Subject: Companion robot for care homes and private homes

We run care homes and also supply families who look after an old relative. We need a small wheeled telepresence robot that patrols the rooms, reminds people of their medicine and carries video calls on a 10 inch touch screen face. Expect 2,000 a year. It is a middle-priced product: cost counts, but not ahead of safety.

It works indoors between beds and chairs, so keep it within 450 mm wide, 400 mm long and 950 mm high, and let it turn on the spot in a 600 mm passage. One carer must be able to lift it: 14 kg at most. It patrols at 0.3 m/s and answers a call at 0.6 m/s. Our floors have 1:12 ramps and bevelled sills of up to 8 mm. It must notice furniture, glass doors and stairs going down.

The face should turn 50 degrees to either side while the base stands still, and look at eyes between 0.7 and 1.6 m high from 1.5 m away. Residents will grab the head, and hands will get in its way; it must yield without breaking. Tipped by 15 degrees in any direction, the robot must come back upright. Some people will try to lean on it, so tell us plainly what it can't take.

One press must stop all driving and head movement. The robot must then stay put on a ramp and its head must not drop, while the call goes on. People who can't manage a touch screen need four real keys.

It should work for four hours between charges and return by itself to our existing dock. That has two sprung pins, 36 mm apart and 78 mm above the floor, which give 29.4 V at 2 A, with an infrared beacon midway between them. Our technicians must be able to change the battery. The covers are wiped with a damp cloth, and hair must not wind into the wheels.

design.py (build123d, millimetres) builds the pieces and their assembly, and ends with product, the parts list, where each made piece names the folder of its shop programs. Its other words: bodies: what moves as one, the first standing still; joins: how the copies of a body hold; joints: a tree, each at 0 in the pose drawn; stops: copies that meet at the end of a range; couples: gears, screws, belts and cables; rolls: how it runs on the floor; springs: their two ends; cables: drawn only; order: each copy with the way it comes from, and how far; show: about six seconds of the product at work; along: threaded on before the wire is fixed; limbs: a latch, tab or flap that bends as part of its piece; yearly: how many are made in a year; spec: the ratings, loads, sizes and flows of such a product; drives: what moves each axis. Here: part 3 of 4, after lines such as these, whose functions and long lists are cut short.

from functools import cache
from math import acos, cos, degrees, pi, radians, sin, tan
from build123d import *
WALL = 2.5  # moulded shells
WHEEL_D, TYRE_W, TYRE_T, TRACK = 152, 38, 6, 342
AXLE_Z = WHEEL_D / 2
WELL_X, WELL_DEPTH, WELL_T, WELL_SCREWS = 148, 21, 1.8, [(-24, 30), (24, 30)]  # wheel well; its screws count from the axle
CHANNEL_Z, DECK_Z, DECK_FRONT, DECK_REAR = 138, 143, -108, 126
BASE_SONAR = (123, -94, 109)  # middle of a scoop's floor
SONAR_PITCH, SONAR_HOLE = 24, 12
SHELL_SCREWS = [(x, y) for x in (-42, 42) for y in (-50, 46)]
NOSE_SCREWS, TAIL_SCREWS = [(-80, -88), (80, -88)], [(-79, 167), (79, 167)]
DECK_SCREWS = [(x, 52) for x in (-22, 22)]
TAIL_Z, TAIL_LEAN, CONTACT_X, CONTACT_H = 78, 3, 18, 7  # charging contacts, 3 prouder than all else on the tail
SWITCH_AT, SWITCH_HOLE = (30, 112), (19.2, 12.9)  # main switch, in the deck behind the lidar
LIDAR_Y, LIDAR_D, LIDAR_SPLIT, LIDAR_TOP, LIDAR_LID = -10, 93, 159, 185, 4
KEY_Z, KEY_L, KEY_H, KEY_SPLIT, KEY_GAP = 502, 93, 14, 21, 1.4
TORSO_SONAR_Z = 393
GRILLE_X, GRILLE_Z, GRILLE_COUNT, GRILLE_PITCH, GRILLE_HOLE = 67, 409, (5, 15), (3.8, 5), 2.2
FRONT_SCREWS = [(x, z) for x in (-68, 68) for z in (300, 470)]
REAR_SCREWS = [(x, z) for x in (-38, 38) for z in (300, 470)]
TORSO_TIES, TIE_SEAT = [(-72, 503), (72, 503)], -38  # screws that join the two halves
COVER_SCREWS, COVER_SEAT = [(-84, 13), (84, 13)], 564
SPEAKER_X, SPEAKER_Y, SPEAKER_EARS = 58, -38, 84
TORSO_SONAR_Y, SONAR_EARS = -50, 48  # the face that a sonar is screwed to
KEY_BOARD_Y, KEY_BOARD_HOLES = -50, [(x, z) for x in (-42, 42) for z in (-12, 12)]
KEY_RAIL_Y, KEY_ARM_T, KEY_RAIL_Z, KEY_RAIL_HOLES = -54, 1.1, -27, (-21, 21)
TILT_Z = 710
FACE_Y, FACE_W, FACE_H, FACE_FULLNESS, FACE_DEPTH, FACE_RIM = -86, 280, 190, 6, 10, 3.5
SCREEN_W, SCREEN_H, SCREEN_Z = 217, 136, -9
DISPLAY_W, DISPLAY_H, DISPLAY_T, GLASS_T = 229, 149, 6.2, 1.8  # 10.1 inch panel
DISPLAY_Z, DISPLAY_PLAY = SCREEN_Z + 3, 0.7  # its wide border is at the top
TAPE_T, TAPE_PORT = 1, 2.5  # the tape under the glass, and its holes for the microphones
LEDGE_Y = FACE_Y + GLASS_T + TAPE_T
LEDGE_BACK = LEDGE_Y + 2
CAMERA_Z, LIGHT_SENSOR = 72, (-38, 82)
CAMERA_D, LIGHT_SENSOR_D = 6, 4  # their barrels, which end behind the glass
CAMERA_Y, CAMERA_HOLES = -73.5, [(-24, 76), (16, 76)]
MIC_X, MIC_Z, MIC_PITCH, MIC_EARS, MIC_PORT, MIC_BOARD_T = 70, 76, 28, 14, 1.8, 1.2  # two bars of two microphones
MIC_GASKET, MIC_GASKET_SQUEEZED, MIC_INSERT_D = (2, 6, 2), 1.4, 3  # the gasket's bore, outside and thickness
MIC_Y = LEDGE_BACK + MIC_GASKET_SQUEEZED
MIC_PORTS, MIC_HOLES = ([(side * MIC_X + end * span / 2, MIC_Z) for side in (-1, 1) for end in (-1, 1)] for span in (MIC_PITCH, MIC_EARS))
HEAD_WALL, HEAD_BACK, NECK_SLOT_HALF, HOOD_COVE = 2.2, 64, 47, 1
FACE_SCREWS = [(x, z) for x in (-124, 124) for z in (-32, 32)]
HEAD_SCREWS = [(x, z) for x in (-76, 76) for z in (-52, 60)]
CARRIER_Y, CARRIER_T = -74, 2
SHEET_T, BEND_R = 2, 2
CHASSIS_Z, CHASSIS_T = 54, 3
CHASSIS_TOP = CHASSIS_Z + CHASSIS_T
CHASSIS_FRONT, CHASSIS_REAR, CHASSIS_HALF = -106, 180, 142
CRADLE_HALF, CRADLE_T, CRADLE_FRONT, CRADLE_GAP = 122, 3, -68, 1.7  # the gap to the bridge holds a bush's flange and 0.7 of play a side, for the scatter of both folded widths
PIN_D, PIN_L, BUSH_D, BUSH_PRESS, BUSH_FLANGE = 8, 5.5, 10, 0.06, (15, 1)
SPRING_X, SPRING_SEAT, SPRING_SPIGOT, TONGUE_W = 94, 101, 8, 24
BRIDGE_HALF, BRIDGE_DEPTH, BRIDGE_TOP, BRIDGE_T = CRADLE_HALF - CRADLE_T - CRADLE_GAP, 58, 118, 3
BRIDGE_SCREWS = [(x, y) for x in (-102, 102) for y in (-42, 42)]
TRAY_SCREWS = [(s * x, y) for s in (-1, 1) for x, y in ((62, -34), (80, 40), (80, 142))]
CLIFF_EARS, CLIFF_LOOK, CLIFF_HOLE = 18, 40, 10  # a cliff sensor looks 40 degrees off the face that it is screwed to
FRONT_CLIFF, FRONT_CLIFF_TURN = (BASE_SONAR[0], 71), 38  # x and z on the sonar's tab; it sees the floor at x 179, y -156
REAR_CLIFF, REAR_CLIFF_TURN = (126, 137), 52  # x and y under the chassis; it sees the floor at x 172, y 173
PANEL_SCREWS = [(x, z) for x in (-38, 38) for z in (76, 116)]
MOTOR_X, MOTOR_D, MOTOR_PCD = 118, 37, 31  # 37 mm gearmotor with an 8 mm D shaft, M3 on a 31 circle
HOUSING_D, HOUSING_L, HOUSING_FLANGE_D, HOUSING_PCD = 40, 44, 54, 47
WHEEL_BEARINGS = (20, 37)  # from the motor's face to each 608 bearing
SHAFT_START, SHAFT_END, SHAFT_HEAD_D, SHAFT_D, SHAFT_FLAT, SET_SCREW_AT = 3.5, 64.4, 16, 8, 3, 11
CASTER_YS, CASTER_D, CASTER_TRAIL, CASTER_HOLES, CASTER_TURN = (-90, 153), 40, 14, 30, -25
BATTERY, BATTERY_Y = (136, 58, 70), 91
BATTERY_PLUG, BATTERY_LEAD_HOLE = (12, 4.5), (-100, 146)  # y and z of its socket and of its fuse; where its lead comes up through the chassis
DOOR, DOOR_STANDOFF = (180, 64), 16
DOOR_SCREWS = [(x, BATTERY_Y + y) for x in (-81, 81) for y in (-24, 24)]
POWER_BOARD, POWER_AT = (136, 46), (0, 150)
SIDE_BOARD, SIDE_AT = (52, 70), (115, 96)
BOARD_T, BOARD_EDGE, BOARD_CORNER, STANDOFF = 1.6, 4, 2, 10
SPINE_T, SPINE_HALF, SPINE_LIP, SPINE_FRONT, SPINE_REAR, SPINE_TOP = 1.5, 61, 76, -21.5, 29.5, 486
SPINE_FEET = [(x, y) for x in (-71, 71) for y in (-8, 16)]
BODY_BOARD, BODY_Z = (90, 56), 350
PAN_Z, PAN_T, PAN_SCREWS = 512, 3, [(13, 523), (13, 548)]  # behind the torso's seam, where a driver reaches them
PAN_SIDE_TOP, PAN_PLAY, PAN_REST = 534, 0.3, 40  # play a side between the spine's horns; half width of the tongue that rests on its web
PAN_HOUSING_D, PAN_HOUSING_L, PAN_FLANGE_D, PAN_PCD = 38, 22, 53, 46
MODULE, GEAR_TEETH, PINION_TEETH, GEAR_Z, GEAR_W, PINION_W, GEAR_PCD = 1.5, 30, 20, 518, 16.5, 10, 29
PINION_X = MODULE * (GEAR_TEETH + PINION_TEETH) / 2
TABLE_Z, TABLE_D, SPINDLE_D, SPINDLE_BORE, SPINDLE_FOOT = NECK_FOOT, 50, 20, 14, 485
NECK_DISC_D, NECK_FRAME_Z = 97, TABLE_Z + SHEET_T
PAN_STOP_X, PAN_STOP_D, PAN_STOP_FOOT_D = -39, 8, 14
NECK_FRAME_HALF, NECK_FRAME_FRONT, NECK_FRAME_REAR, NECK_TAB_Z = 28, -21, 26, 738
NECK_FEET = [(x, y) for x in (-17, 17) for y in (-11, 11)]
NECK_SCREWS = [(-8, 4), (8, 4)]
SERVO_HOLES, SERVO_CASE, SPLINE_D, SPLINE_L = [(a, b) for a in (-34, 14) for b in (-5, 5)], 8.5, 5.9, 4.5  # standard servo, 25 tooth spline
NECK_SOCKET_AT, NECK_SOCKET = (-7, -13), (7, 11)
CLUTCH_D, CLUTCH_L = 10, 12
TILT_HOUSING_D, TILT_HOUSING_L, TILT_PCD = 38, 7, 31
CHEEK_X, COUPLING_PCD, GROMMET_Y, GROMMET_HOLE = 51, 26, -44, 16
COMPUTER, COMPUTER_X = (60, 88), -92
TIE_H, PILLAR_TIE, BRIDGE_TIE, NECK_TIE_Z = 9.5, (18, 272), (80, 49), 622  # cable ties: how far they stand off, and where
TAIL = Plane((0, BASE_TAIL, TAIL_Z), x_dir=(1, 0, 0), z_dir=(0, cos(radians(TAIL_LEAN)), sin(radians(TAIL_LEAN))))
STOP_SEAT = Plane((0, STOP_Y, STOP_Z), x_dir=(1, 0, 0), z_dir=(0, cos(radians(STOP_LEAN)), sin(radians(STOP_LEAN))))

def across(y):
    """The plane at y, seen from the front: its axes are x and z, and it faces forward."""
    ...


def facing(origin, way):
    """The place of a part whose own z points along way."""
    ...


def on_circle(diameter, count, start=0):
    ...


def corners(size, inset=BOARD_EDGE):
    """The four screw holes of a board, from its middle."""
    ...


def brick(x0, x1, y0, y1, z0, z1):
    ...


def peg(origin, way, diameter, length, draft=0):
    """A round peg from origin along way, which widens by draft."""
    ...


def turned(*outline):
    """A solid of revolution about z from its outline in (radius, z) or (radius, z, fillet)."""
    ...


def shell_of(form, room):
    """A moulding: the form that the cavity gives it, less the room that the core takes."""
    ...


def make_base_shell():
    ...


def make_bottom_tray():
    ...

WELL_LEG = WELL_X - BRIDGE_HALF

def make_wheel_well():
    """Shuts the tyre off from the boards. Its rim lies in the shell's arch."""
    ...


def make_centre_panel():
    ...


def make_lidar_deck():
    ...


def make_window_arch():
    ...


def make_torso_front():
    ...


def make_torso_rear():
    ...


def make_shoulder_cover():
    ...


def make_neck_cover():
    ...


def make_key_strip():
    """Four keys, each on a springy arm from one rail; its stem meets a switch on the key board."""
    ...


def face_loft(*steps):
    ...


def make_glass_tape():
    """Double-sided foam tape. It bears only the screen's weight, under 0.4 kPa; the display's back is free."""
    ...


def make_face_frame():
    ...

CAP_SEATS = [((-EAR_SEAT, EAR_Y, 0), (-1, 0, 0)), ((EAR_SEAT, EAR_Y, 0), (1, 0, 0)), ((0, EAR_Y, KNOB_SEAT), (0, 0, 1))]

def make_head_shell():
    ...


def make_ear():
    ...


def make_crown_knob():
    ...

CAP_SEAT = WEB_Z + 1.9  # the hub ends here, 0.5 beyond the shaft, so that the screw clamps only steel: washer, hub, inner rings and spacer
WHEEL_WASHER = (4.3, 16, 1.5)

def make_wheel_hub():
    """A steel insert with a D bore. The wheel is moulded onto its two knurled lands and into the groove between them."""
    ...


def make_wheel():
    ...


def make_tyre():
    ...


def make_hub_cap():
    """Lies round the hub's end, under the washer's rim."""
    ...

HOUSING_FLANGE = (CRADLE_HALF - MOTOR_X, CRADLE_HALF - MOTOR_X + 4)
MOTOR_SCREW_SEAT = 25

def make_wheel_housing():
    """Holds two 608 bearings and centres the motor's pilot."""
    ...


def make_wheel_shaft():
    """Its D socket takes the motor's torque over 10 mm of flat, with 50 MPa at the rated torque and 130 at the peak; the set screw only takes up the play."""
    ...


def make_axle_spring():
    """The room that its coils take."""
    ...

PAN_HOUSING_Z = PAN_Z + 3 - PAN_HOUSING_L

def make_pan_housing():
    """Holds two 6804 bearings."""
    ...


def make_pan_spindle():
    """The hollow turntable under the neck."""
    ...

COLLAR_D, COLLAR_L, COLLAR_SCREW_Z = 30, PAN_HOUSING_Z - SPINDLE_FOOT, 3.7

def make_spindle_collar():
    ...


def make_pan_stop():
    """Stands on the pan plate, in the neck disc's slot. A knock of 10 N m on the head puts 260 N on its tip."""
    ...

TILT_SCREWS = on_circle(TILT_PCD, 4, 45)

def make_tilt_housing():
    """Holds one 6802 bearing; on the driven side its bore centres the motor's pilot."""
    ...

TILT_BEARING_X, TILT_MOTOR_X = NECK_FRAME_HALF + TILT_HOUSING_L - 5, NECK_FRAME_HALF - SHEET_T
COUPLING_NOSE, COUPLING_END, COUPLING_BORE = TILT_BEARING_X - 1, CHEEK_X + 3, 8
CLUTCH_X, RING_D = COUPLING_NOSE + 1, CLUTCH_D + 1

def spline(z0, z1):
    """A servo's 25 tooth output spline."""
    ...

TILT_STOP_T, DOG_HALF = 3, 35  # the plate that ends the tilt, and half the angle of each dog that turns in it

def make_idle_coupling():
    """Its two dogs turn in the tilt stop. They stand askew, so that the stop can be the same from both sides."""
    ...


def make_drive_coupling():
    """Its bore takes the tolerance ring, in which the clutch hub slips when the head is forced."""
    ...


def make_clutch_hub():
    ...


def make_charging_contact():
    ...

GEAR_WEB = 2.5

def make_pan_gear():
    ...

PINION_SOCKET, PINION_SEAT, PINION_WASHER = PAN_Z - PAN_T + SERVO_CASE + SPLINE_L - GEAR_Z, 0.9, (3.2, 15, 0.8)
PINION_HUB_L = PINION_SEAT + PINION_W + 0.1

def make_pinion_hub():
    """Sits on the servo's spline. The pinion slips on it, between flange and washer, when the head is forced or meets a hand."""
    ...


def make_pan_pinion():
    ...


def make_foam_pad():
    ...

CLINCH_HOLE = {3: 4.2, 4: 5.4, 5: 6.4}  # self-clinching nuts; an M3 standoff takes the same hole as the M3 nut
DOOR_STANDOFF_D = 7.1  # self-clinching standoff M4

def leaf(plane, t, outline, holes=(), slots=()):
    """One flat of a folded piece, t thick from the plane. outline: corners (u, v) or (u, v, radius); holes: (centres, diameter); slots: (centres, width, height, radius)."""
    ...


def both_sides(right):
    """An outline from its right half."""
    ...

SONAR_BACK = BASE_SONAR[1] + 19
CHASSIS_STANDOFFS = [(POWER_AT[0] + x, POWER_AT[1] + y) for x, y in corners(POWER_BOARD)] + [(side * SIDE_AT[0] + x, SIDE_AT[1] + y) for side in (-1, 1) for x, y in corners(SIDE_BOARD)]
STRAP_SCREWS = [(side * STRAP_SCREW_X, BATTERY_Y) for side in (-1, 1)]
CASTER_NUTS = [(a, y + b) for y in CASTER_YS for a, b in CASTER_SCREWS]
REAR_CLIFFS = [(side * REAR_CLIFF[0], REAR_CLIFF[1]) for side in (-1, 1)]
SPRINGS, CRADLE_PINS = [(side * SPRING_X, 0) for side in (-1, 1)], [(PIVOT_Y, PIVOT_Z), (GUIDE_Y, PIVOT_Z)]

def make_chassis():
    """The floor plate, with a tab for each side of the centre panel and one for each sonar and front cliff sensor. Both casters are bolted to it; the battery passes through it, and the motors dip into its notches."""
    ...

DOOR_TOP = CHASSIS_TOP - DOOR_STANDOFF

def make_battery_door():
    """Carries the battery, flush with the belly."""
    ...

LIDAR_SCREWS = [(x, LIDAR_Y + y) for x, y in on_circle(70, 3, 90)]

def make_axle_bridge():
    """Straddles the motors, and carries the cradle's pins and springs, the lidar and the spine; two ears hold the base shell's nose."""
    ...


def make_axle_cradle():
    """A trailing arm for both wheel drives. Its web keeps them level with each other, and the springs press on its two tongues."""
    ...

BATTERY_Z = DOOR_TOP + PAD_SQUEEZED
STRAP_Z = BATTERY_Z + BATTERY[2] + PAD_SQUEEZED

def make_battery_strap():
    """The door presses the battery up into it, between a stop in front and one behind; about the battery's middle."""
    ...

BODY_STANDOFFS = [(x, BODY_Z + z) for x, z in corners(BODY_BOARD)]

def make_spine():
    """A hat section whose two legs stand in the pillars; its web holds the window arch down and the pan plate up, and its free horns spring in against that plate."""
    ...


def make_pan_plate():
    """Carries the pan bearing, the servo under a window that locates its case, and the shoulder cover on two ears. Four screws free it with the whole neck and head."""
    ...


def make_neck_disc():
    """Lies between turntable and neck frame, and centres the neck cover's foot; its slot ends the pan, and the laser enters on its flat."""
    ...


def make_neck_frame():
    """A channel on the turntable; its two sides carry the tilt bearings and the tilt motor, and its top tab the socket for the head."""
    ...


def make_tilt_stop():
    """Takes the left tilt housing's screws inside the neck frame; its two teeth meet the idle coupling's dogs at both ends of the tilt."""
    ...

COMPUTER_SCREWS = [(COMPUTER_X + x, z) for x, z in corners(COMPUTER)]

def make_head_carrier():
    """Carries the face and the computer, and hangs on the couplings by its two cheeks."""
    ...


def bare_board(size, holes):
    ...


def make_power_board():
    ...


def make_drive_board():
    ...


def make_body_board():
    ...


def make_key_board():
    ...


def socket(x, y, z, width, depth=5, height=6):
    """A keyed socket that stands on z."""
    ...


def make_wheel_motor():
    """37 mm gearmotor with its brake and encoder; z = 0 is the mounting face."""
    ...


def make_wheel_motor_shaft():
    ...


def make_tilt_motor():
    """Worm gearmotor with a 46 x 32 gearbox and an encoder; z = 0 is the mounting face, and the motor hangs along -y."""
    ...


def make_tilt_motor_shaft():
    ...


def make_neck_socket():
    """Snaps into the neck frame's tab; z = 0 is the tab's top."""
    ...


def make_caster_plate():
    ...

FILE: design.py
def make_caster_fork():
    crown, axle = CHASSIS_Z - 6.55, CASTER_D / 2
    with BuildPart() as fork:
        add([peg((0, 0, crown), (0, 0, -1), 32, 4), peg((0, 0, crown), (0, 0, 1), 10, 5.5)])
        for x in (-10.5, 8.7):
            add(leaf(Plane.YZ.offset(x), 1.8, [(-12, crown - 2), (12, crown - 2), (CASTER_TRAIL + 8, axle - 6, 5), (CASTER_TRAIL - 6, axle - 6, 5)]))
        add([peg((-12, CASTER_TRAIL, axle), (1, 0, 0), 5, 24), *[peg((side * 10.5, CASTER_TRAIL, axle), (side, 0, 0), 8, 1.5) for side in (-1, 1)]])
    return fork.part


def make_caster_wheel():
    with BuildPart() as wheel:
        Cylinder(CASTER_D / 2, 17)
        fillet(wheel.edges().filter_by(GeomType.CIRCLE), 4)
        Cylinder(2.55, 17, mode=Mode.SUBTRACT)
    return wheel.part


def make_lidar_base():
    height = LIDAR_SPLIT - BRIDGE_TOP
    with BuildPart() as base:
        add(turned((0, 0), (45, 0), (45, height - 2), (43, height), (15.05, height), (15.05, height - 10), (0, height - 10)))
        add([peg((x, y - LIDAR_Y, 0), (0, 0, 1), 3, 8) for x, y in LIDAR_SCREWS], mode=Mode.SUBTRACT)
        add(facing((0, 44, 7), (0, 1, 0)) * socket(0, 0, 0, 12, 5, 2.6))
    return base.part


def make_lidar_turret():
    height, r = LIDAR_TOP - LIDAR_SPLIT, LIDAR_D / 2
    with BuildPart() as turret:
        add(turned((0, -9.95), (15, -9.95), (15, 0.5), (r, 0.5), (r, 2), (r - 2, 4), (r - 2, height - LIDAR_LID), (r, height - LIDAR_LID), (r, height), (0, height)))
        fillet(turret.edges().sort_by(Axis.Z)[-1], 2)
        add([peg((x, 40, 12), (0, 1, 0), d, 10) for x, d in ((-14, 8), (14, 13))], mode=Mode.SUBTRACT)  # laser and lens
    return turret.part


def make_sonar():
    """Two 16 mm transducers on a potted board; z = 0 is the board's front."""
    with BuildPart() as sonar:
        add(leaf(Plane.XY.offset(-4), 4, both_sides([(10, -27, 8), (10, 27, 8)]), [([(0, end * SONAR_EARS / 2) for end in (-1, 1)], 3.2)]))
        for end in (-1, 1):
            add(Pos(0, end * SONAR_PITCH / 2) * turned((0, 0), (8, 0), (8, 11.5), (7.5, 12), (5, 12), (5, 11.4), (0, 11.4)))
        add(facing((10, 0, -2), (1, 0, 0)) * socket(0, 0, 0, 10, 4, 4))
    return sonar.part


CLIFF_SCREWS = on_circle(CLIFF_EARS, 2)


def make_cliff_sensor():
    """z = 0 is its back, with the socket; its window looks toward -y, slanting away from that face."""
    window = Vector(sin(radians(CLIFF_LOOK)), cos(radians(CLIFF_LOOK))) * 10
    with BuildPart() as sensor:
        add(leaf(Plane.XY, 2.5, both_sides([(13, -5, 4.5), (13, 5, 4.5)]), [(CLIFF_SCREWS, 3.2)]))
        add(leaf(Plane.YZ.offset(-5), 10, [(-5, 2), (5, 2), (5, 3 + window.Y), (window.X - 5, 3 + window.Y), (-5, 3)]))
        add(Rot(180, 0, 0) * socket(0, 0, 0, 7.5, 4.5))
    return sensor.part

def make_battery():
    """Twenty-one upright 18650 cells in a wrapped pack, with its socket at one end and its blade fuse at the other."""
    with BuildPart() as pack:
        with BuildSketch():
            RectangleRounded(*BATTERY[:2], 9)
        extrude(amount=BATTERY[2])
        add(facing((-BATTERY[0] / 2, *BATTERY_PLUG), (-1, 0, 0)) * socket(0, 0, 0, 13, 7, 4))
        add(facing((BATTERY[0] / 2, *BATTERY_PLUG), (1, 0, 0)) * brick(-5.5, 5.5, -2, 2, 0, 8))
    return pack.part


def computer(size, sockets):
    """A single-board computer with its heat sink and sockets."""
    with BuildPart() as board:
        add(bare_board(size, corners(size)))
        add(brick(-14, 14, -14, 14, BOARD_T, 5))
        add([brick(x - 0.6, x + 0.6, -14, 14, 5, 11) for x in range(-12, 13, 4)])
        add([socket(x, y, BOARD_T, 10) for x, y in sockets.values()])
    return board.part


NAVIGATION_SOCKETS = {"power": (8, 28), "drive": (20, -20), "lidar": (8, -28), "body": (-8, -28)}
COMPUTER_SOCKETS = {"harness": (0, -22), "display": (-22, 0), "camera": (-10, 36), "left microphones": (4, 36), "right microphones": (0, 24), "left antenna": (22, 20), "right antenna": (-22, 20)}


def make_navigation_computer():
    return computer(SIDE_BOARD, NAVIGATION_SOCKETS)


def make_head_computer():
    return computer(COMPUTER, COMPUTER_SOCKETS)


def make_servo():
    """Standard size case; z = 0 is the top of its lugs."""
    with BuildPart() as case:
        add(leaf(Plane.XY.offset(-28.5), 35.5, [(-30, -10, 1.5), (10, -10, 1.5), (10, 10, 1.5), (-30, 10, 1.5)]))
        add(leaf(Plane.XY.offset(-2.5), 2.5, [(-37, -9, 1.5), (17, -9, 1.5), (17, 9, 1.5), (-37, 9, 1.5)], [(SERVO_HOLES, 3.6)]))
        add(peg((0, 0, 7), (0, 0, 1), 13, SERVO_CASE - 7))
        add(peg((0, 0, 2), (0, 0, 1), 6.1, 10), mode=Mode.SUBTRACT)
    return case.part


def make_servo_output():
    with BuildPart() as output:
        add([peg((0, 0, 2.05), (0, 0, 1), 6, SERVO_CASE - 2.05), spline(SERVO_CASE, SERVO_CASE + SPLINE_L)])
        add(peg((0, 0, SERVO_CASE + SPLINE_L), (0, 0, -1), 3, 7), mode=Mode.SUBTRACT)
    return output.part


def make_speaker():
    """A boxed oval driver; z = 0 is its front."""
    with BuildPart() as box:
        add(leaf(Plane.XY.offset(-14), 14, both_sides([(14, -36, 4), (14, 36, 4)])))
        add(leaf(Plane.XY.offset(-2), 2, both_sides([(5, -47, 4), (5, 47, 4)]), [([(0, end * SPEAKER_EARS / 2) for end in (-1, 1)], 3.2)]))
        with BuildSketch():
            SlotOverall(60, 22, rotation=90)
        extrude(amount=-2, taper=45, mode=Mode.SUBTRACT)
    return box.part


def make_touch_glass():
    """The glass's black border; its clear middle is drawn with the display that it is laminated to, and the clear spots over camera and light sensor as openings"""
    with BuildPart() as glass:
        add(face_loft((FACE_RIM, FACE_Y), (FACE_RIM, FACE_Y + GLASS_T)))
        with BuildSketch(across(FACE_Y)):
            with Locations((0, SCREEN_Z)):
                Rectangle(SCREEN_W, SCREEN_H)
            with Locations((0, CAMERA_Z)):
                Circle(4.6)
            with Locations(LIGHT_SENSOR):
                Circle(2.6)
            with Locations(*MIC_PORTS):
                Circle(MIC_PORT / 2)
        extrude(amount=-GLASS_T, mode=Mode.SUBTRACT)
    return glass.part


def make_display():
    with BuildPart() as display:
        for y, z, size, depth in ((FACE_Y, SCREEN_Z, (SCREEN_W, SCREEN_H), GLASS_T), (FACE_Y + GLASS_T, DISPLAY_Z, (DISPLAY_W, DISPLAY_H), DISPLAY_T)):
            with BuildSketch(across(y)), Locations((0, z)):
                Rectangle(*size)
            extrude(amount=-depth)
    return display.part


def make_camera():
    """Camera and light sensor on one board; both look through the glass."""
    front = LEDGE_Y - TAPE_T / 2
    with BuildPart() as camera:
        add(leaf(across(CAMERA_Y + 1.2), 1.2, [(-44, 66, 1), (22, 66, 1), (22, 86, 1), (-44, 86, 1)], [(CAMERA_HOLES, 3.2)]))
        add([peg((x, CAMERA_Y, z), (0, -1, 0), barrel, CAMERA_Y - front) for (x, z), barrel in (((0, CAMERA_Z), CAMERA_D), (LIGHT_SENSOR, LIGHT_SENSOR_D))])
        add(peg((0, front, CAMERA_Z), (0, 1, 0), CAMERA_D - 1, 1, -45), mode=Mode.SUBTRACT)
    return camera.part


def make_microphone_bar():
    """Two microphones on the back of a strip; each hears through a hole in it, 6.2 mm from the open air. z = 0 lies on the gaskets."""
    ports, half = on_circle(MIC_PITCH, 2), MIC_PITCH / 2 + 5
    with BuildPart() as bar:
        add(leaf(Plane.XY, MIC_BOARD_T, both_sides([(half, -4, 1), (half, 4, 1)]), [(on_circle(MIC_EARS, 2), 2.4), (ports, 0.8)]))
        add([*[brick(x - 2, x + 2, -1.5, 1.5, MIC_BOARD_T, MIC_BOARD_T + 1.1) for x, _ in ports], socket(0, 0, MIC_BOARD_T, 7, 4, 4)])
    return bar.part


def make_antenna():
    return leaf(Plane.XY, 0.4, both_sides([(6, -13, 1), (6, 13, 1)]))


def make_stop_button():
    """Mushroom button for a 16 mm panel hole; z = 0 is the panel's face."""
    with BuildPart() as button:
        add(turned((0, -24), (7.5, -24), (7.5, -12), (8, -12), (8, 0), (10, 0), (10, 3), (7, 3), (7, 8), (13, 8), (13, 13), (10, 16), (0, 17)))
        add([brick(x - 0.3, x + 0.3, -1.4, 1.4, -29, -24) for x in (-3.5, 3.5)])
    return button.part


def make_dock_receiver():
    return turned((0, -14), (4, -14), (4, 0), (6, 0), (6, 1.5), (3.5, 3.5), (0, 4))


def make_main_switch():
    with BuildPart() as switch:
        add([brick(-9.5, 9.5, -6.35, 6.35, -11, 0), brick(-10.5, 10.5, -7.5, 7.5, 0, 2), *[brick(x - 0.4, x + 0.4, -2.4, 2.4, -17.1, -11) for x in (-3.5, 3.5)]])
        add(leaf(across(5), 10, [(-8.3, 2), (8.3, 2), (8.3, 3.1), (-8.3, 5.1)]))
    return switch.part


# ---------------------------------------------------------------- standard parts
def hexagon(across_flats, z0, z1):
    return Solid.extrude(Face(Wire.make_polygon([(x, y, z0) for x, y in on_circle(across_flats / cos(pi / 6), 6)])), (0, 0, z1 - z0))


def shank(d, length):
    return [(0, -length), (0.38 * d, -length), (d / 2, 0.12 * d - length), (d / 2, 0)]


@cache
def make_button_screw(d, length):
    r, k = 0.95 * d, 0.55 * d
    return shell_of(turned(*shank(d, length), (r, 0), (r, 0.15 * k), (0.91 * r, 0.4 * k), (0.41 * r, k), (0, k)), hexagon({3: 2, 4: 2.5, 5: 3}[d], 0.35 * k, k))


@cache
def make_cap_screw(d, length):
    r = {2: 1.9, 3: 2.75, 5: 4.25}[d]
    return shell_of(turned(*shank(d, length), (r, 0), (r, 0.9 * d), (0.9 * r, d), (0, d)), hexagon({2: 1.5, 3: 2.5, 5: 4}[d], 0.45 * d, d))


@cache
def make_tapping_screw(d, length):
    r, k = 0.95 * d, 0.83 * d
    with BuildPart() as screw:
        add(turned((0, -length), (0.1 * d, -length), (d / 2, 0.8 * d - length), (d / 2, 0), (r, 0), (r, 0.58 * k), (0.66 * r, k), (0, k)))
        add([brick(-a, a, -b, b, 0.46 * k, k) for a, b in ((d / 2, 0.3), (0.3, d / 2))], mode=Mode.SUBTRACT)
    return screw.part


def make_set_screw(d, length):
    return shell_of(turned(*shank(d, length), (0, 0)), hexagon(d / 2, -1.56, 0))


def make_nut(d, across_flats, height):
    return shell_of(hexagon(across_flats, 0, height), peg((0, 0, 0), (0, 0, 1), d, height))


@cache
def make_clinch_nut(d):
    r, height = {3: (3.15, 1.5), 4: (3.95, 2), 5: (4.35, 2)}[d]
    return turned((d / 2, -0.9), (CLINCH_HOLE[d] / 2, -0.9), (CLINCH_HOLE[d] / 2, 0), (r, 0), (r, height), (d / 2, height))


@cache
def make_sleeve(bore, outside, length):
    """A standoff, a washer or a spacer."""
    return turned((bore / 2, 0), (outside / 2, 0), (outside / 2, length), (bore / 2, length))


def make_cradle_bush():
    """A flanged plain bearing; z = 0 is the cheek's inner face."""
    r, flange_r, flange_t = (BUSH_D + BUSH_PRESS) / 2, BUSH_FLANGE[0] / 2, BUSH_FLANGE[1]
    return turned((PIN_D / 2 + 0.05, -flange_t), (flange_r, -flange_t), (flange_r, 0), (r, 0), (r, CRADLE_T), (PIN_D / 2 + 0.05, CRADLE_T))


def make_grommet():
    """Lines a hole in the head's carrier; z = 0 is the middle of the sheet."""
    r, half = GROMMET_HOLE / 2, CARRIER_T / 2
    lip = [(r, half), (r + 1.5, half), (r + 1.5, half + 0.8), (r, half + 1.5), (5.5, half + 1.5), (5, half + 1)]
    return turned(*lip, *[(a, -z) for a, z in lip[::-1]])


LUG_REACH, LUG_L = 7.5, 7


def make_ring_lug():
    """For an M4 stud, with its crimp barrel bent up."""
    with BuildPart() as lug:
        add(leaf(Plane.XY, 0.8, both_sides([(4, -4, 3.9), (4, 3, 2), (2, LUG_REACH + 2, 1.5)]), [([(0, 0)], 4.3)]))
        add(peg((0, LUG_REACH, 0), (0, 0, 1), 3.2, LUG_L))
    return lug.part


def make_tie_mount():
    """A self-adhesive foot with its tie; the cable runs along y."""
    with BuildPart() as mount:
        add([leaf(Plane.XY, 1.5, both_sides([(6, -6, 1.5), (6, 6, 1.5)])), brick(-2.5, 2.5, -3, 3, 0, TIE_H - 2.6), peg((0, -1.5, TIE_H), (0, 1, 0), 7, 3)])
        add(peg((0, -4, TIE_H), (0, 1, 0), 4.7, 8), mode=Mode.SUBTRACT)
    return mount.part


def make_insert(d, length):
    return turned((d / 2, -length), (d / 2 + 0.5, -length), (d / 2 + 0.5, 0), (d / 2, 0))


def make_bearing(bore, outside, width):
    """The inner ring, and the outer ring with balls and seals."""
    a, b, land, edge = bore / 2, outside / 2, bore / 2 + 0.16 * (outside - bore), 0.3
    inner = [(a, edge), (a + edge, 0), (land, 0)]
    outer = [(land + 0.05, edge), (b - 1.8, edge), (b - 1.8, 0), (b - edge, 0), (b, edge)]
    return [turned(*half, *[(r, width - z) for r, z in half[::-1]]) for half in (inner, outer)]


# ---------------------------------------------------------------- assembly
SIDES = (-1, 1)
UP, DOWN, FORWARD, BACK = (0, 0, 1), (0, 0, -1), (0, -1, 0), (0, 1, 0)
FLIP = Rot(180, 0, 0)
DRIVES = [facing((side * MOTOR_X, 0, AXLE_Z), (side, 0, 0)) for side in SIDES]
WHEELS = [facing((side * TRACK / 2, 0, AXLE_Z), (side, 0, 0)) for side in SIDES]
FORKS = [Pos(0, y) * Rot(0, 0, turn) for y, turn in zip(CASTER_YS, (CASTER_TURN, 0))]
ROLLERS = [fork * facing((0, CASTER_TRAIL, CASTER_D / 2), (1, 0, 0)) for fork in FORKS]
WELLS = [Plane((side * WELL_X, 0, AXLE_Z), x_dir=(0, side, 0), z_dir=(side, 0, 0)).location for side in SIDES]
CLIFFS = [place for side, rear in zip(SIDES, REAR_CLIFFS) for place in (facing((side * FRONT_CLIFF[0], SONAR_BACK, FRONT_CLIFF[1]), FORWARD) * Rot(0, 0, side * FRONT_CLIFF_TURN),
                                                                      facing((*rear, CHASSIS_Z), DOWN) * Rot(0, 0, side * REAR_CLIFF_TURN))]
PINS = [facing((side * BRIDGE_HALF, y, z), (side, 0, 0)) for side in SIDES for y, z in CRADLE_PINS]
PINION_PLACE = Pos(PINION_X, 0, GEAR_Z) * Rot(0, 0, 180 / PINION_TEETH)
HEAD = Pos(0, 0, TILT_Z)
TILT_SIDES = [facing((0, 0, TILT_Z), (side, 0, 0)) for side in SIDES]
COUPLINGS = [Plane((0, 0, TILT_Z), x_dir=(0, 1, 0), z_dir=(side, 0, 0)).location for side in SIDES]
SERVO_PLACE = Plane((PINION_X, 0, PAN_Z - PAN_T), x_dir=BACK, z_dir=UP).location
TILT_MOTOR_PLACE, CLUTCH_PLACE = (TILT_SIDES[1] * Pos(0, 0, x) for x in (TILT_MOTOR_X, CLUTCH_X))
SONARS = [facing((-BASE_SONAR[0], SONAR_BACK - 4, BASE_SONAR[2]), FORWARD), facing((BASE_SONAR[0], SONAR_BACK - 4, BASE_SONAR[2]), FORWARD) * Rot(0, 0, 180),
          facing((0, TORSO_SONAR_Y, TORSO_SONAR_Z), FORWARD)]
SPEAKERS = [facing((side * SPEAKER_X, SPEAKER_Y, GRILLE_Z), FORWARD) for side in SIDES]
BOARD_Z = CHASSIS_Z + STANDOFF
POWER_PLACE, DRIVE_PLACE, NAVIGATION_PLACE = Pos(*POWER_AT, BOARD_Z), Pos(*SIDE_AT, BOARD_Z), Pos(-SIDE_AT[0], SIDE_AT[1], BOARD_Z)
BODY_PLACE, COMPUTER_PLACE = [Plane(origin, x_dir=(-1, 0, 0), z_dir=BACK).location for origin in ((0, SPINE_REAR - SPINE_T + STANDOFF, BODY_Z), (COMPUTER_X, CARRIER_Y + STANDOFF, TILT_Z))]
KEY_PLACE = facing((0, KEY_BOARD_Y + BOARD_T, KEY_Z), FORWARD)
STOP_PLACE = STOP_SEAT.location
LUG_DEPTH = WALL + 3.2  # a contact's lug is clamped between two nuts, so that no plastic carries its pressure


def level(points, z, way=UP):
    """Places at points (x, y) on the height z."""
    return [facing((x, y, z), way) for x, y in points]


def upright(points, y, way):
    """Places at points (x, z) on the depth y."""
    return [facing((x, y, z), way) for x, z in points]


def on_face(places, points, z, flip=False):
    """Places at points on the height z of each of the places."""
    return [place * Pos(x, y, z) * (FLIP if flip else Pos()) for place in places for x, y in points]


def copies(name, *span):
    """Names of copies: the first n, or from one number to another."""
    first, last = span if len(span) == 2 else (1, span[0])
    return [f"{name}-{k}" for k in range(first, last + 1)]


if __name__ == "__main__":
    wheel, tyre, hub_cap, wheel_housing, wheel_shaft = make_wheel(), make_tyre(), make_hub_cap(), make_wheel_housing(), make_wheel_shaft()
    motor, wheel_motor_shaft, sonar, speaker, cliff_sensor, wheel_well = make_wheel_motor(), make_wheel_motor_shaft(), make_sonar(), make_speaker(), make_cliff_sensor(), make_wheel_well()
    caster_plate, caster_fork, caster_wheel, spring, wheel_hub, microphone_bar = make_caster_plate(), make_caster_fork(), make_caster_wheel(), make_axle_spring(), make_wheel_hub(), make_microphone_bar()
    ear, pad, contact, tilt_housing, antenna = make_ear(), make_foam_pad(), make_charging_contact(), make_tilt_housing(), make_antenna()
    wheel_rings, pan_rings, tilt_rings = make_bearing(8, 22, 7), make_bearing(20, 32, 7), make_bearing(15, 24, 5)
    set_screw, contact_nut, shell_screw, small_screw = make_set_screw(4, 5), make_nut(4, 7, 3.2), make_tapping_screw(3.5, 13), make_tapping_screw(2.9, 8)
    wheel_bearings = [drive * Pos(0, 0, z) for drive in DRIVES for z in WHEEL_BEARINGS]
    pan_bearings = [Pos(0, 0, PAN_HOUSING_Z + z) for z in (0, PAN_HOUSING_L - 7)]
    tilt_bearings = on_face(TILT_SIDES, [(0, 0)], TILT_BEARING_X)
    sonar_ears, speaker_ears = ([(0, end * span / 2) for end in SIDES] for span in (SONAR_EARS, SPEAKER_EARS))
    pan_sides = [(side, y, z) for side in SIDES for y, z in PAN_SCREWS]
    ties = [*[facing((side * SPINE_HALF, *PILLAR_TIE), (side, 0, 0)) for side in SIDES], facing((SHEET_T - NECK_FRAME_HALF, 0, NECK_TIE_Z), (1, 0, 0)),
            *level(both_sides([BRIDGE_TIE]), BRIDGE_TOP)]

    assembly = Compound(children=[
        Pos() * make_chassis(),  # Chassis-1
        Pos() * make_axle_bridge(),  # Axle bridge-1
        Pos() * make_spine(),  # Spine-1
        Pos() * make_base_shell(),  # Base shell-1
        Pos() * make_bottom_tray(),  # Bottom tray-1
        Pos() * make_centre_panel(),  # Centre panel-1
        Pos() * make_lidar_deck(),  # Lidar deck-1
        Pos() * make_window_arch(),  # Window arch-1
        Pos() * make_torso_front(),  # Torso front-1
        Pos() * make_torso_rear(),  # Torso rear-1
        Pos() * make_shoulder_cover(),  # Shoulder cover-1
        Pos(0, 0, KEY_Z) * make_key_strip(),  # Key strip-1
        *[place * wheel_housing for place in DRIVES],  # Wheel housing
        *[place * wheel_shaft for place in DRIVES],  # Wheel shaft
        *[place * motor for place in DRIVES],  # Wheel motor
        *[place * wheel_motor_shaft for place in DRIVES],  # Wheel motor shaft
        *[place * wheel_rings[0] for place in wheel_bearings],  # Wheel bearing inner
        *[place * wheel_rings[1] for place in wheel_bearings],  # Wheel bearing outer
        *[place * make_sleeve(8.1, 11, WHEEL_BEARINGS[1] - WHEEL_BEARINGS[0] - 7) for place in on_face(DRIVES, [(0, 0)], WHEEL_BEARINGS[0] + 7)],  # Bearing spacer
        *[place * wheel_hub for place in WHEELS],  # Wheel hub
        *[place * wheel for place in WHEELS],  # Wheel
        *[place * tyre for place in WHEELS],  # Tyre
        *[place * hub_cap for place in WHEELS],  # Hub cap
        *[place * make_sleeve(*WHEEL_WASHER) for place in on_face(WHEELS, [(0, 0)], CAP_SEAT)],  # Wheel washer
        *[place * make_button_screw(4, 10) for place in on_face(WHEELS, [(0, 0)], CAP_SEAT + WHEEL_WASHER[2])],  # Wheel screw
        *[place * facing((0, SHAFT_HEAD_D / 2, SET_SCREW_AT), BACK) * set_screw for place in DRIVES],  # Set screw
        facing((0, -COLLAR_D / 2, SPINDLE_FOOT + COLLAR_SCREW_Z), FORWARD) * set_screw,  # Set screw-3
        *[place * make_cap_screw(3, 30) for place in on_face(DRIVES, on_circle(MOTOR_PCD, 4, 45), MOTOR_SCREW_SEAT)],  # Motor screw
        *[place * make_cap_screw(3, 8) for place in on_face(DRIVES, on_circle(HOUSING_PCD, 4, 45), HOUSING_FLANGE[1])],  # Housing screw
        *[place * wheel_well for place in WELLS],  # Wheel well
        *[place * make_button_screw(3, 6) for place in on_face(WELLS, WELL_SCREWS, 2 - WELL_LEG)],  # Well screw
        *[Pos(0, y) * caster_plate for y in CASTER_YS],  # Caster plate
        *[place * caster_fork for place in FORKS],  # Caster fork
        *[place * caster_wheel for place in ROLLERS],  # Caster wheel
        *[place * make_button_screw(4, 8) for place in level(CASTER_NUTS, CHASSIS_Z - 3, DOWN)],  # Caster screw
        Pos() * make_axle_cradle(),  # Axle cradle-1
        *[place * make_cradle_bush() for place in on_face(PINS, [(0, 0)], CRADLE_GAP)],  # Cradle bush
        *[place * make_sleeve(4.2, PIN_D, PIN_L) for place in PINS],  # Cradle pin
        *[place * make_sleeve(4.3, 15, 1.2) for place in on_face(PINS, [(0, 0)], PIN_L)],  # Cradle washer
        *[place * make_button_screw(4, 12) for place in on_face(PINS, [(0, 0)], PIN_L + 1.2)],  # Cradle screw
        *[place * make_clinch_nut(4) for place in on_face(PINS, [(0, 0)], -BRIDGE_T, True)],  # Cradle nut
        *[place * spring for place in level(SPRINGS, SPRING_SEAT)],  # Axle spring
        *[place * make_sleeve(4, DOOR_STANDOFF_D, SPRING_SPIGOT) for place in level(SPRINGS, BRIDGE_TOP, DOWN) + level(SPRINGS, SPRING_SEAT - CRADLE_T)],  # Spring spigot
        *[place * make_cap_screw(5, 8) for place in level(BRIDGE_SCREWS, CHASSIS_Z, DOWN) + level(SPINE_FEET, BRIDGE_TOP - BRIDGE_T, DOWN)],  # Frame screw
        *[place * make_clinch_nut(5) for place in level(BRIDGE_SCREWS, CHASSIS_TOP + BRIDGE_T) + level(SPINE_FEET, BRIDGE_TOP + SPINE_T)],  # Frame nut
        *[place * make_button_screw(4, 8) for place in level(TRAY_SCREWS, CHASSIS_Z - 2, DOWN)],  # Tray screw
        *[place * make_button_screw(4, 8) for place in level(STRAP_SCREWS, CHASSIS_TOP + SPINE_T)],  # Strap screw
        *[place * make_clinch_nut(4) for place in level(TRAY_SCREWS + CASTER_NUTS, CHASSIS_TOP) + level(STRAP_SCREWS, CHASSIS_Z, DOWN)],  # Chassis nut
        *[place * cliff_sensor for place in CLIFFS],  # Cliff sensor
        *[place * make_button_screw(3, 6) for place in on_face(CLIFFS, CLIFF_SCREWS, 2.5)],  # Cliff screw
        *[place * shell_screw for place in upright(PANEL_SCREWS, CHASSIS_FRONT + CHASSIS_T, BACK)],  # Panel screw
        *[place * sonar for place in SONARS],  # Sonar
        *[place * make_button_screw(3, 8) for place in on_face(SONARS[:2], sonar_ears, 0)],  # Base sonar screw
        *[place * make_tapping_screw(2.9, 13) for place in on_face(SONARS[2:], sonar_ears, -4, True)],  # Torso sonar screw
        Pos(0, LIDAR_Y, BRIDGE_TOP) * make_lidar_base(),  # Lidar base-1
        Pos(0, LIDAR_Y, LIDAR_SPLIT) * make_lidar_turret(),  # Lidar turret-1
        *[place * make_button_screw(3, 8) for place in level(LIDAR_SCREWS, BRIDGE_TOP - BRIDGE_T, DOWN)],  # Lidar screw
        *[place * make_button_screw(3, 6) for place in level(SHELL_SCREWS, BRIDGE_TOP + 2)],  # Base shell screw
        *[place * shell_screw for place in level(NOSE_SCREWS, BRIDGE_TOP - BRIDGE_T, DOWN)],  # Nose screw
        *[place * make_insert(4, 6) for place in level(TAIL_SCREWS, CHASSIS_TOP, DOWN)],  # Tail insert
        *[place * make_button_screw(4, 8) for place in level(TAIL_SCREWS, CHASSIS_Z, DOWN)],  # Tail screw
        *[place * make_tapping_screw(2.9, 9.5) for place in level(DECK_SCREWS, DECK_Z - 2.5)],  # Deck screw
        *[place * pad for place in level([(0, BATTERY_Y - 16), (0, BATTERY_Y + 16)], DOOR_TOP) + level([(0, BATTERY_Y)], STRAP_Z, DOWN)],  # Foam pad
        Pos(0, BATTERY_Y, BATTERY_Z) * make_battery(),  # Battery-1
        Pos(0, BATTERY_Y) * make_battery_strap(),  # Battery strap-1
        Pos() * make_battery_door(),  # Battery door-1
        *[place * make_sleeve(4, DOOR_STANDOFF_D, DOOR_STANDOFF) for place in level(DOOR_SCREWS, CHASSIS_TOP, DOWN)],  # Door standoff
        *[place * make_button_screw(4, 10) for place in level(DOOR_SCREWS, DOOR_TOP - CHASSIS_T, DOWN)],  # Door screw
        POWER_PLACE * make_power_board(),  # Power board-1
        DRIVE_PLACE * make_drive_board(),  # Drive board-1
        NAVIGATION_PLACE * make_navigation_computer(),  # Navigation computer-1
        BODY_PLACE * make_body_board(),  # Body board-1
        KEY_PLACE * make_key_board(),  # Key board-1
        COMPUTER_PLACE * make_head_computer(),  # Head computer-1
        *[place * make_sleeve(3, 4.2, STANDOFF) for place in level(CHASSIS_STANDOFFS, CHASSIS_Z) + upright(BODY_STANDOFFS, SPINE_REAR - SPINE_T, BACK)],  # Standoff
        *[HEAD * place * make_sleeve(3, 4.2, STANDOFF) for place in upright(COMPUTER_SCREWS, CARRIER_Y, BACK)],  # Standoff
        *[place * make_button_screw(3, 6) for place in level(CHASSIS_STANDOFFS, BOARD_Z + BOARD_T) + upright(BODY_STANDOFFS, BODY_PLACE.position.Y + BOARD_T, BACK)],  # Board screw
        *[HEAD * place * make_button_screw(3, 6) for place in upright(COMPUTER_SCREWS, CARRIER_Y + STANDOFF + BOARD_T, BACK)],  # Board screw
        *[TAIL.location * Pos(side * CONTACT_X, 0) * contact for side in SIDES],  # Charging contact
        *[TAIL.location * Pos(side * CONTACT_X, 0, -depth) * FLIP * contact_nut for depth in (WALL, LUG_DEPTH + 0.8) for side in SIDES],  # Contact nut
        *[TAIL.location * Pos(side * CONTACT_X, 0, -LUG_DEPTH) * FLIP * make_ring_lug() for side in SIDES],  # Ring lug
        TAIL.location * make_dock_receiver(),  # Dock receiver-1
        TAIL.location * Pos(0, 0, -WALL) * FLIP * make_nut(8, 13, 4),  # Receiver nut-1
        Pos(*SWITCH_AT, DECK_Z) * make_main_switch(),  # Main switch-1
        STOP_PLACE * make_stop_button(),  # Stop button-1
        STOP_PLACE * Pos(0, 0, -WALL) * FLIP * make_nut(16, 19, 3),  # Stop button nut-1
        *[place * speaker for place in SPEAKERS],  # Speaker
        *[place * small_screw for place in on_face(SPEAKERS, speaker_ears, -2, True)],  # Speaker screw
        *[Pos(0, 0, KEY_Z) * place * small_screw for place in upright([(x, KEY_RAIL_Z) for x in KEY_RAIL_HOLES], KEY_RAIL_Y + KEY_ARM_T, BACK) + upright(KEY_BOARD_HOLES, KEY_BOARD_Y + BOARD_T, BACK)],  # Key screw
        *[place * make_tapping_screw(3.5, 9.5) for place in upright(FRONT_SCREWS, SPINE_FRONT + SPINE_T, BACK)],  # Torso front screw
        *[place * make_button_screw(4, 6) for place in upright(REAR_SCREWS, SPINE_REAR + 2, BACK)],  # Torso rear screw
        *[place * shell_screw for place in upright(TORSO_TIES, TIE_SEAT + 2, BACK)],  # Torso tie screw
        *[place * make_clinch_nut(4) for place in upright(REAR_SCREWS, SPINE_REAR - SPINE_T, FORWARD)],  # Spine nut
        *[place * shell_screw for place in level(COVER_SCREWS, COVER_SEAT - PAN_T, DOWN)],  # Shoulder screw
        Pos() * make_pan_plate(),  # Pan plate-1
        *[facing((side * SPINE_HALF, y, z), (side, 0, 0)) * make_button_screw(4, 8) for side, y, z in pan_sides],  # Pan plate screw
        *[facing((side * (SPINE_HALF - SPINE_T - PAN_PLAY - PAN_T), y, z), (-side, 0, 0)) * make_clinch_nut(4) for side, y, z in pan_sides],  # Pan plate nut
        Pos(0, 0, PAN_HOUSING_Z) * make_pan_housing(),  # Pan housing-1
        *[place * make_button_screw(3, 6) for place in level(on_circle(PAN_PCD, 4, 45), PAN_Z + 3)],  # Pan housing screw
        *[place * pan_rings[0] for place in pan_bearings],  # Pan bearing inner
        *[place * pan_rings[1] for place in pan_bearings],  # Pan bearing outer
        Pos(0, 0, SPINDLE_FOOT) * make_pan_spindle(),  # Pan spindle-1
        Pos(0, 0, SPINDLE_FOOT) * make_spindle_collar(),  # Spindle collar-1
        Pos(0, 0, GEAR_Z) * make_pan_gear(),  # Pan gear-1
        PINION_PLACE * make_pinion_hub(),  # Pinion hub-1
        PINION_PLACE * Pos(0, 0, PINION_SEAT) * make_sleeve(CLUTCH_D - 0.04, RING_D + 0.04, PINION_W),  # Pan tolerance ring-1
        PINION_PLACE * Pos(0, 0, PINION_SEAT) * make_pan_pinion(),  # Pan pinion-1

        PINION_PLACE * Pos(0, 0, PINION_HUB_L) * make_sleeve(*PINION_WASHER),  # Pinion washer-1
        Pos(PAN_STOP_X, 0, PAN_Z) * make_pan_stop(),  # Pan stop-1
        facing((PAN_STOP_X, 0, PAN_Z - PAN_T), DOWN) * make_cap_screw(5, 10),  # Pan stop screw-1
        *[place * make_button_screw(3, 8) for place in level(on_circle(GEAR_PCD, 4), GEAR_Z + GEAR_W - GEAR_WEB, DOWN)],  # Gear screw
        SERVO_PLACE * make_servo(),  # Servo-1
        Pos(SERVO_PLACE.position) * Rot(0, 0, 180 / PINION_TEETH) * make_servo_output(),  # Servo output-1
        *[place * make_button_screw(3, 6) for place in on_face([SERVO_PLACE], SERVO_HOLES, -2.5, True)],  # Servo screw
        PINION_PLACE * Pos(0, 0, PINION_HUB_L + PINION_WASHER[2]) * make_button_screw(3, 12),  # Spline screw-1
        Pos(0, 0, TABLE_Z) * make_neck_disc(),  # Neck disc-1
        Pos() * make_neck_frame(),  # Neck frame-1
        *[place * make_button_screw(4, 10) for place in level(NECK_FEET, NECK_FRAME_Z + SHEET_T)],  # Neck frame screw
        *[place * make_tie_mount() for place in ties],  # Tie mount
        Pos(*NECK_SOCKET_AT, NECK_TAB_Z) * make_neck_socket(),  # Neck socket-1
        TILT_MOTOR_PLACE * make_tilt_motor(),  # Tilt motor-1
        TILT_MOTOR_PLACE * make_tilt_motor_shaft(),  # Tilt motor shaft-1
        CLUTCH_PLACE * make_clutch_hub(),  # Clutch hub-1
        CLUTCH_PLACE * make_sleeve(CLUTCH_D - 0.04, RING_D + 0.04, CLUTCH_L),  # Tolerance ring-1
        *[place * tilt_housing for place in on_face(TILT_SIDES, [(0, 0)], NECK_FRAME_HALF)],  # Tilt housing
        *[place * make_button_screw(3, 16) for place in on_face(TILT_SIDES, TILT_SCREWS, NECK_FRAME_HALF + TILT_HOUSING_L)],  # Tilt housing screw
        TILT_SIDES[0] * Pos(0, 0, TILT_MOTOR_X - TILT_STOP_T) * make_tilt_stop(),  # Tilt stop-1
        *[place * make_clinch_nut(3) for place in level(NECK_SCREWS, NECK_TAB_Z - SHEET_T, DOWN)],  # Neck nut
        *[place * tilt_rings[0] for place in tilt_bearings],  # Tilt bearing inner
        *[place * tilt_rings[1] for place in tilt_bearings],  # Tilt bearing outer
        Pos() * make_neck_cover(),  # Neck cover-1
        *[place * make_button_screw(3, 6) for place in level(NECK_SCREWS, NECK_TAB_Z + 2)],  # Neck cover screw
        COUPLINGS[0] * make_idle_coupling(),  # Idle coupling-1
        COUPLINGS[1] * make_drive_coupling(),  # Drive coupling-1
        *[place * make_button_screw(3, 8) for place in on_face(COUPLINGS, on_circle(COUPLING_PCD, 3), COUPLING_END)],  # Coupling screw
        HEAD * make_head_carrier(),  # Head carrier-1
        *[place * make_clinch_nut(3) for place in on_face(COUPLINGS, on_circle(COUPLING_PCD, 3), CHEEK_X - CARRIER_T, True)],  # Carrier nut
        *[HEAD * place * make_clinch_nut(3) for place in upright(HEAD_SCREWS, CARRIER_Y, FORWARD)],  # Carrier nut
        facing((CARRIER_T / 2 - CHEEK_X, GROMMET_Y, TILT_Z), (1, 0, 0)) * make_grommet(),  # Grommet-1
        HEAD * make_face_frame(),  # Face frame-1
        HEAD * make_glass_tape(),  # Glass tape-1
        HEAD * make_touch_glass(),  # Touch glass-1
        HEAD * make_display(),  # Display-1
        HEAD * make_camera(),  # Camera-1
        *[HEAD * place * microphone_bar for place in upright(both_sides([(-MIC_X, MIC_Z)]), MIC_Y, BACK)],  # Microphone bar
        *[HEAD * place * make_sleeve(*MIC_GASKET) for place in upright(MIC_PORTS, LEDGE_BACK, BACK)],  # Microphone gasket
        *[HEAD * place * make_insert(2, 3) for place in upright(MIC_HOLES, MIC_Y, BACK)],  # Microphone insert
        *[HEAD * place * make_cap_screw(2, 4) for place in upright(MIC_HOLES, MIC_Y + MIC_BOARD_T, BACK)],  # Microphone screw
        *[HEAD * place * antenna for place in upright([(-125, 53), (125, 53)], LEDGE_BACK, BACK)],  # Antenna
        *[HEAD * place * small_screw for place in upright(CAMERA_HOLES, CAMERA_Y + 1.2, BACK) + upright(FACE_SCREWS, CARRIER_Y + CARRIER_T, BACK)],  # Face screw
        HEAD * make_head_shell(),  # Head shell-1
        *[HEAD * place * make_button_screw(3, 6) for place in upright(HEAD_SCREWS, CARRIER_Y + CARRIER_T + 2, BACK)],  # Head shell screw
        *[HEAD * Rot(0, turn, 0) * ear for turn in (180, 0)],  # Ear
        HEAD * make_crown_knob(),  # Crown knob-1
        *[HEAD * facing(Vector(seat) - Vector(way) * HEAD_WALL, -Vector(way)) * make_tapping_screw(4.2, 13) for seat, way in CAP_SEATS],  # Ear screw
    ])


# ---------------------------------------------------------------- product
WHITE, BLACK = "#f4f1ec plastic", "#121214 plastic"


def tapped(d, start, end, male=False):
    return {"male": male, "d": d, "pitch": {3: 0.5, 8: 1.25, 16: 1}[d], "from": list(start), "to": list(end)}


def unit(name, finish, grams, material="steel", threads=()):
    return {"bought": name, "finish": finish, "grams": grams, "material": material, **({"threads": list(threads)} if threads else {})}


MOTOR = "DC gear motor 37 mm 24 V 20 W 50:1 with 8 mm D shaft, encoder and spring-applied brake, 0.8 N m at the shaft"
TILT_MOTOR = "self-locking worm gear motor 24 V 3 W, 6 rpm, 2.5 N m and 0.5 A at stall, with encoder"
CASTER = "swivel caster 40 mm, 54 high, plate 42 x 42 with holes 30 x 30"
LIDAR = "360 degree lidar 5 V 2.5 W with its spin motor"
SERVO = "metal-geared servo 6 V, 2.5 N m and 2 A at stall, 270 degrees, with angle sensor"
SCREEN = "10.1 inch touch display 5 W, laminated to its cover glass"
STANDARD = {  # machine screws and set screws are bought with a locking patch, which these names don't say
    "ISO7380 M3x6": ["Base shell screw", "Board screw", "Pan housing screw", "Servo screw", "Neck cover screw", "Head shell screw", "Cliff screw", "Well screw"],
    "ISO7380 M3x8": ["Base sonar screw", "Lidar screw", "Gear screw", "Coupling screw"],
    "ISO7380 M3x12": ["Spline screw"],
    "ISO7380 M3x16": ["Tilt housing screw"],
    "ISO7380 M4x6": ["Torso rear screw"],
    "ISO7380 M4x8": ["Tail screw", "Tray screw", "Strap screw", "Caster screw", "Pan plate screw"],
    "ISO7380 M4x10": ["Wheel screw", "Neck frame screw", "Door screw"],
    "ISO7380 M4x12": ["Cradle screw"],
    "ISO4762 M2x4": ["Microphone screw"],
    "ISO4762 M3x8": ["Housing screw"],
    "ISO4762 M3x30": ["Motor screw"],
    "ISO4762 M5x8": ["Frame screw"],
    "ISO4762 M5x10": ["Pan stop screw"],
    "ISO4026 M4x5": ["Set screw"],
    "TAPPING 2.9x8": ["Speaker screw", "Key screw", "Face screw"],
    "TAPPING 2.9x9.5": ["Deck screw"],
    "TAPPING 2.9x13": ["Torso sonar screw"],
    "TAPPING 3.5x9.5": ["Torso front screw"],
    "TAPPING 3.5x13": ["Panel screw", "Shoulder screw", "Nose screw", "Torso tie screw"],
    "TAPPING 4.2x13": ["Ear screw"],
    "INSERT M2x3": ["Microphone insert"],
    "INSERT M4x6": ["Tail insert"],
    "CLINCH M3": ["Neck nut", "Carrier nut"],
    "CLINCH M4": ["Chassis nut", "Cradle nut", "Spine nut", "Pan plate nut"],
    "CLINCH M5": ["Frame nut"],
    "STANDOFF M3x10": ["Standoff"],
    "STANDOFF M4x8": ["Spring spigot"],
    "STANDOFF M4x16": ["Door standoff"],
    "ISO4032 M4": ["Contact nut"],
    "ISO4035 M8": ["Receiver nut"],
    "BEARING 608": ["Wheel bearing inner", "Wheel bearing outer"],
    "BEARING 6804": ["Pan bearing inner", "Pan bearing outer"],
    "BEARING 6802": ["Tilt bearing inner", "Tilt bearing outer"],
    "SWITCH rocker": ["Main switch"],
}
MADE = {
    ("ABS V0", WHITE): ["Base shell", "Centre panel", "Torso front", "Torso rear"],  # flame retardant round the battery and its circuits
    ("ABS V0", BLACK): ["Lidar deck", "Window arch", "Wheel well"],
    ("ABS V0", "#d8d6d2 plastic"): ["Bottom tray"],
    ("ABS", WHITE): ["Shoulder cover", "Neck cover", "Head shell", "Ear", "Crown knob", "Hub cap"],
    ("PC-ABS", WHITE): ["Face frame"],
    ("ABS", "#cfccc6 plastic"): ["Key strip"],
    ("PA6-GF30", "#2a2a2c plastic"): ["Wheel"],
    ("TPE", "black rubber"): ["Tyre"],
    ("acetal (POM)", "white plastic"): ["Pan gear"],
    ("brass C360", "brass"): ["Pan pinion"],
    ("foam", "dark grey foam"): ["Foam pad", "Glass tape"],
    ("steel DC01", "zinc steel"): ["Chassis", "Axle bridge", "Axle cradle", "Spine", "Battery strap", "Battery door", "Pan plate", "Tilt stop"],
    ("aluminium 5052-H32", "aluminium"): ["Neck disc", "Neck frame", "Head carrier"],
    ("aluminium 6061-T6", "aluminium"): ["Wheel housing", "Pan housing", "Pan spindle", "Spindle collar", "Tilt housing", "Drive coupling", "Idle coupling"],
    ("stainless steel 303", "stainless steel"): ["Wheel shaft", "Clutch hub", "Pinion hub"],
    ("free-cutting steel 11SMnPb30", "zinc steel"): ["Wheel hub", "Pan stop"],
    ("brass C360", "nickel"): ["Charging contact"],
    ("stainless steel 304", "stainless steel"): ["Axle spring"],
    ("FR4", "green plastic"): ["Power board", "Drive board", "Body board", "Key board"],
}
PIECES = {name: {"folder": name.lower().replace(" ", "_"), "material": material, "finish": finish} for (material, finish), names in MADE.items() for name in names}
PIECES |= {name: {"bought": standard} for standard, names in STANDARD.items() for name in names}
PIECES |= {
    "Wheel motor": unit(MOTOR, "steel", 450, threads=[tapped(3, (x, y, 0), (x, y, -7)) for x, y in on_circle(MOTOR_PCD, 4, 45)]),
    "Wheel motor shaft": unit(MOTOR, "steel", 9),
    "Caster plate": unit(CASTER, "blackened steel", 50),
    "Caster fork": unit(CASTER, "blackened steel", 42),
    "Caster wheel": unit(CASTER, "black plastic", 23, "PA6"),
    "Lidar base": unit(LIDAR, BLACK, 140, "PC", [tapped(3, (x, y - LIDAR_Y, 0), (x, y - LIDAR_Y, 8)) for x, y in LIDAR_SCREWS]),
    "Lidar turret": unit(LIDAR, BLACK, 80, "PC"),
    "Sonar": unit("ultrasonic range module 40 kHz 3.3 to 5 V", "#3c3a30 plastic", 12, "ABS"),
    "Cliff sensor": unit("infrared time-of-flight cliff sensor 5 V, angled head, 100 Hz", BLACK, 4, "ABS"),
    "Dock receiver": unit("infrared dock receiver 38 kHz 5 V, M8 body", "#30121a plastic", 3, "PC", [tapped(8, (0, 0, 0), (0, 0, -14), True)]),
    "Battery": unit("lithium-ion battery pack 7S3P 18650 25.2 V 7.8 Ah with protection board, thermistor and 7.5 A blade fuse", "#2456a8 plastic", 1080, "PVC"),
    "Navigation computer": unit("single-board computer 5 V 5 W with inertial unit and heat sink", "#1d5c3a plastic", 55, "FR4"),
    "Head computer": unit("Android single-board computer 12 V 7 W with radio, amplifier, inertial unit and heat sink", "#1d5c3a plastic", 75, "FR4"),
    "Servo": unit(SERVO, BLACK, 58, "PA6-GF30"),
    "Servo output": unit(SERVO, "steel", 1.5, threads=[tapped(3, (0, 0, SERVO_CASE + SPLINE_L), (0, 0, SERVO_CASE + SPLINE_L - 7))]),
    "Tilt motor": unit(TILT_MOTOR, "steel", 140, threads=[tapped(3, (x, y, 0), (x, y, -9)) for x, y in TILT_SCREWS]),
    "Tilt motor shaft": unit(TILT_MOTOR, "steel", 25),
    "Tolerance ring": unit("tolerance ring 10 x 11 x 12, slips at 2 N m", "stainless steel", 1),
    "Neck socket": unit("snap-in panel socket, 2 x 4 ways, 3 A", "white plastic", 2, "PA6"),
    "Pan tolerance ring": unit("tolerance ring 10 x 11 x 10, slips at 0.8 N m", "stainless steel", 1),
    "Pinion washer": unit("wide washer 3.2 x 15 x 0.8", "zinc steel", 1),
    "Cradle bush": unit("flanged polymer plain bearing 8 x 10 x 4", "dark grey plastic", 0.3, "acetal (POM)"),
    "Cradle pin": unit("ground steel spacer 4.2 x 8 x 5.5", "stainless steel", 1.6),
    "Cradle washer": unit("wide washer 4.3 x 15 x 1.2", "zinc steel", 1.5),
    "Speaker": unit("boxed loudspeaker 4 ohm 3 W", BLACK, 35, "ABS"),
    "Touch glass": unit(SCREEN, "#0c0c0e plastic", 85, "glass"),
    "Display": unit(SCREEN, "#dcefec plastic", 380),
    "Camera": unit("camera module 5 V with light sensor", "#34343a plastic", 8, "FR4"),
    "Microphone bar": unit("two-microphone array board 3.3 V", "#1d5c3a plastic", 1.5, "FR4"),
    "Microphone gasket": unit("self-adhesive closed-cell microphone gasket 2 x 6 x 2 with damping mesh", "dark grey foam", 0.02, "foam"),
    "Antenna": unit("self-adhesive film antenna 2.4 and 5 GHz", BLACK, 1, "PET"),
    "Stop button": unit("latching stop button 16 mm, NC contact 5 A 30 V", "red plastic", 18, "PC", [tapped(16, (0, 0, 0), (0, 0, -12), True)]),
    "Stop button nut": unit("panel nut M16x1", "steel", 3, threads=[tapped(16, (0, 0, 0), (0, 0, 3))]),
    "Grommet": unit("rubber grommet for a 16 mm hole in 2 mm sheet", "black rubber", 1, "NBR rubber"),
    "Bearing spacer": unit("spacer for 608 bearings, 8.1 x 11 x 10", "steel", 3),
    "Ring lug": unit("angled crimp ring terminal M4", "steel", 1, "copper"),
    "Tie mount": unit("self-adhesive cable tie mount with its tie", "white plastic", 1, "PA6"),
    "Wheel washer": unit("wide washer 4.3 x 16 x 1.5", "zinc steel", 2),
}


def put(names, way=None, travel=20):
    names = [names] if isinstance(names, str) else names
    return {"put": names, "from": list(way), "travel": travel} if way else {"put": names}


def group(name, *steps):
    return {"group": name, "steps": list(steps)}


def bearing(name, number):
    return [f"{name} bearing inner-{number}", f"{name} bearing outer-{number}"]


def caster(number):
    return [f"Caster {part}-{number}" for part in ("plate", "fork", "wheel")]
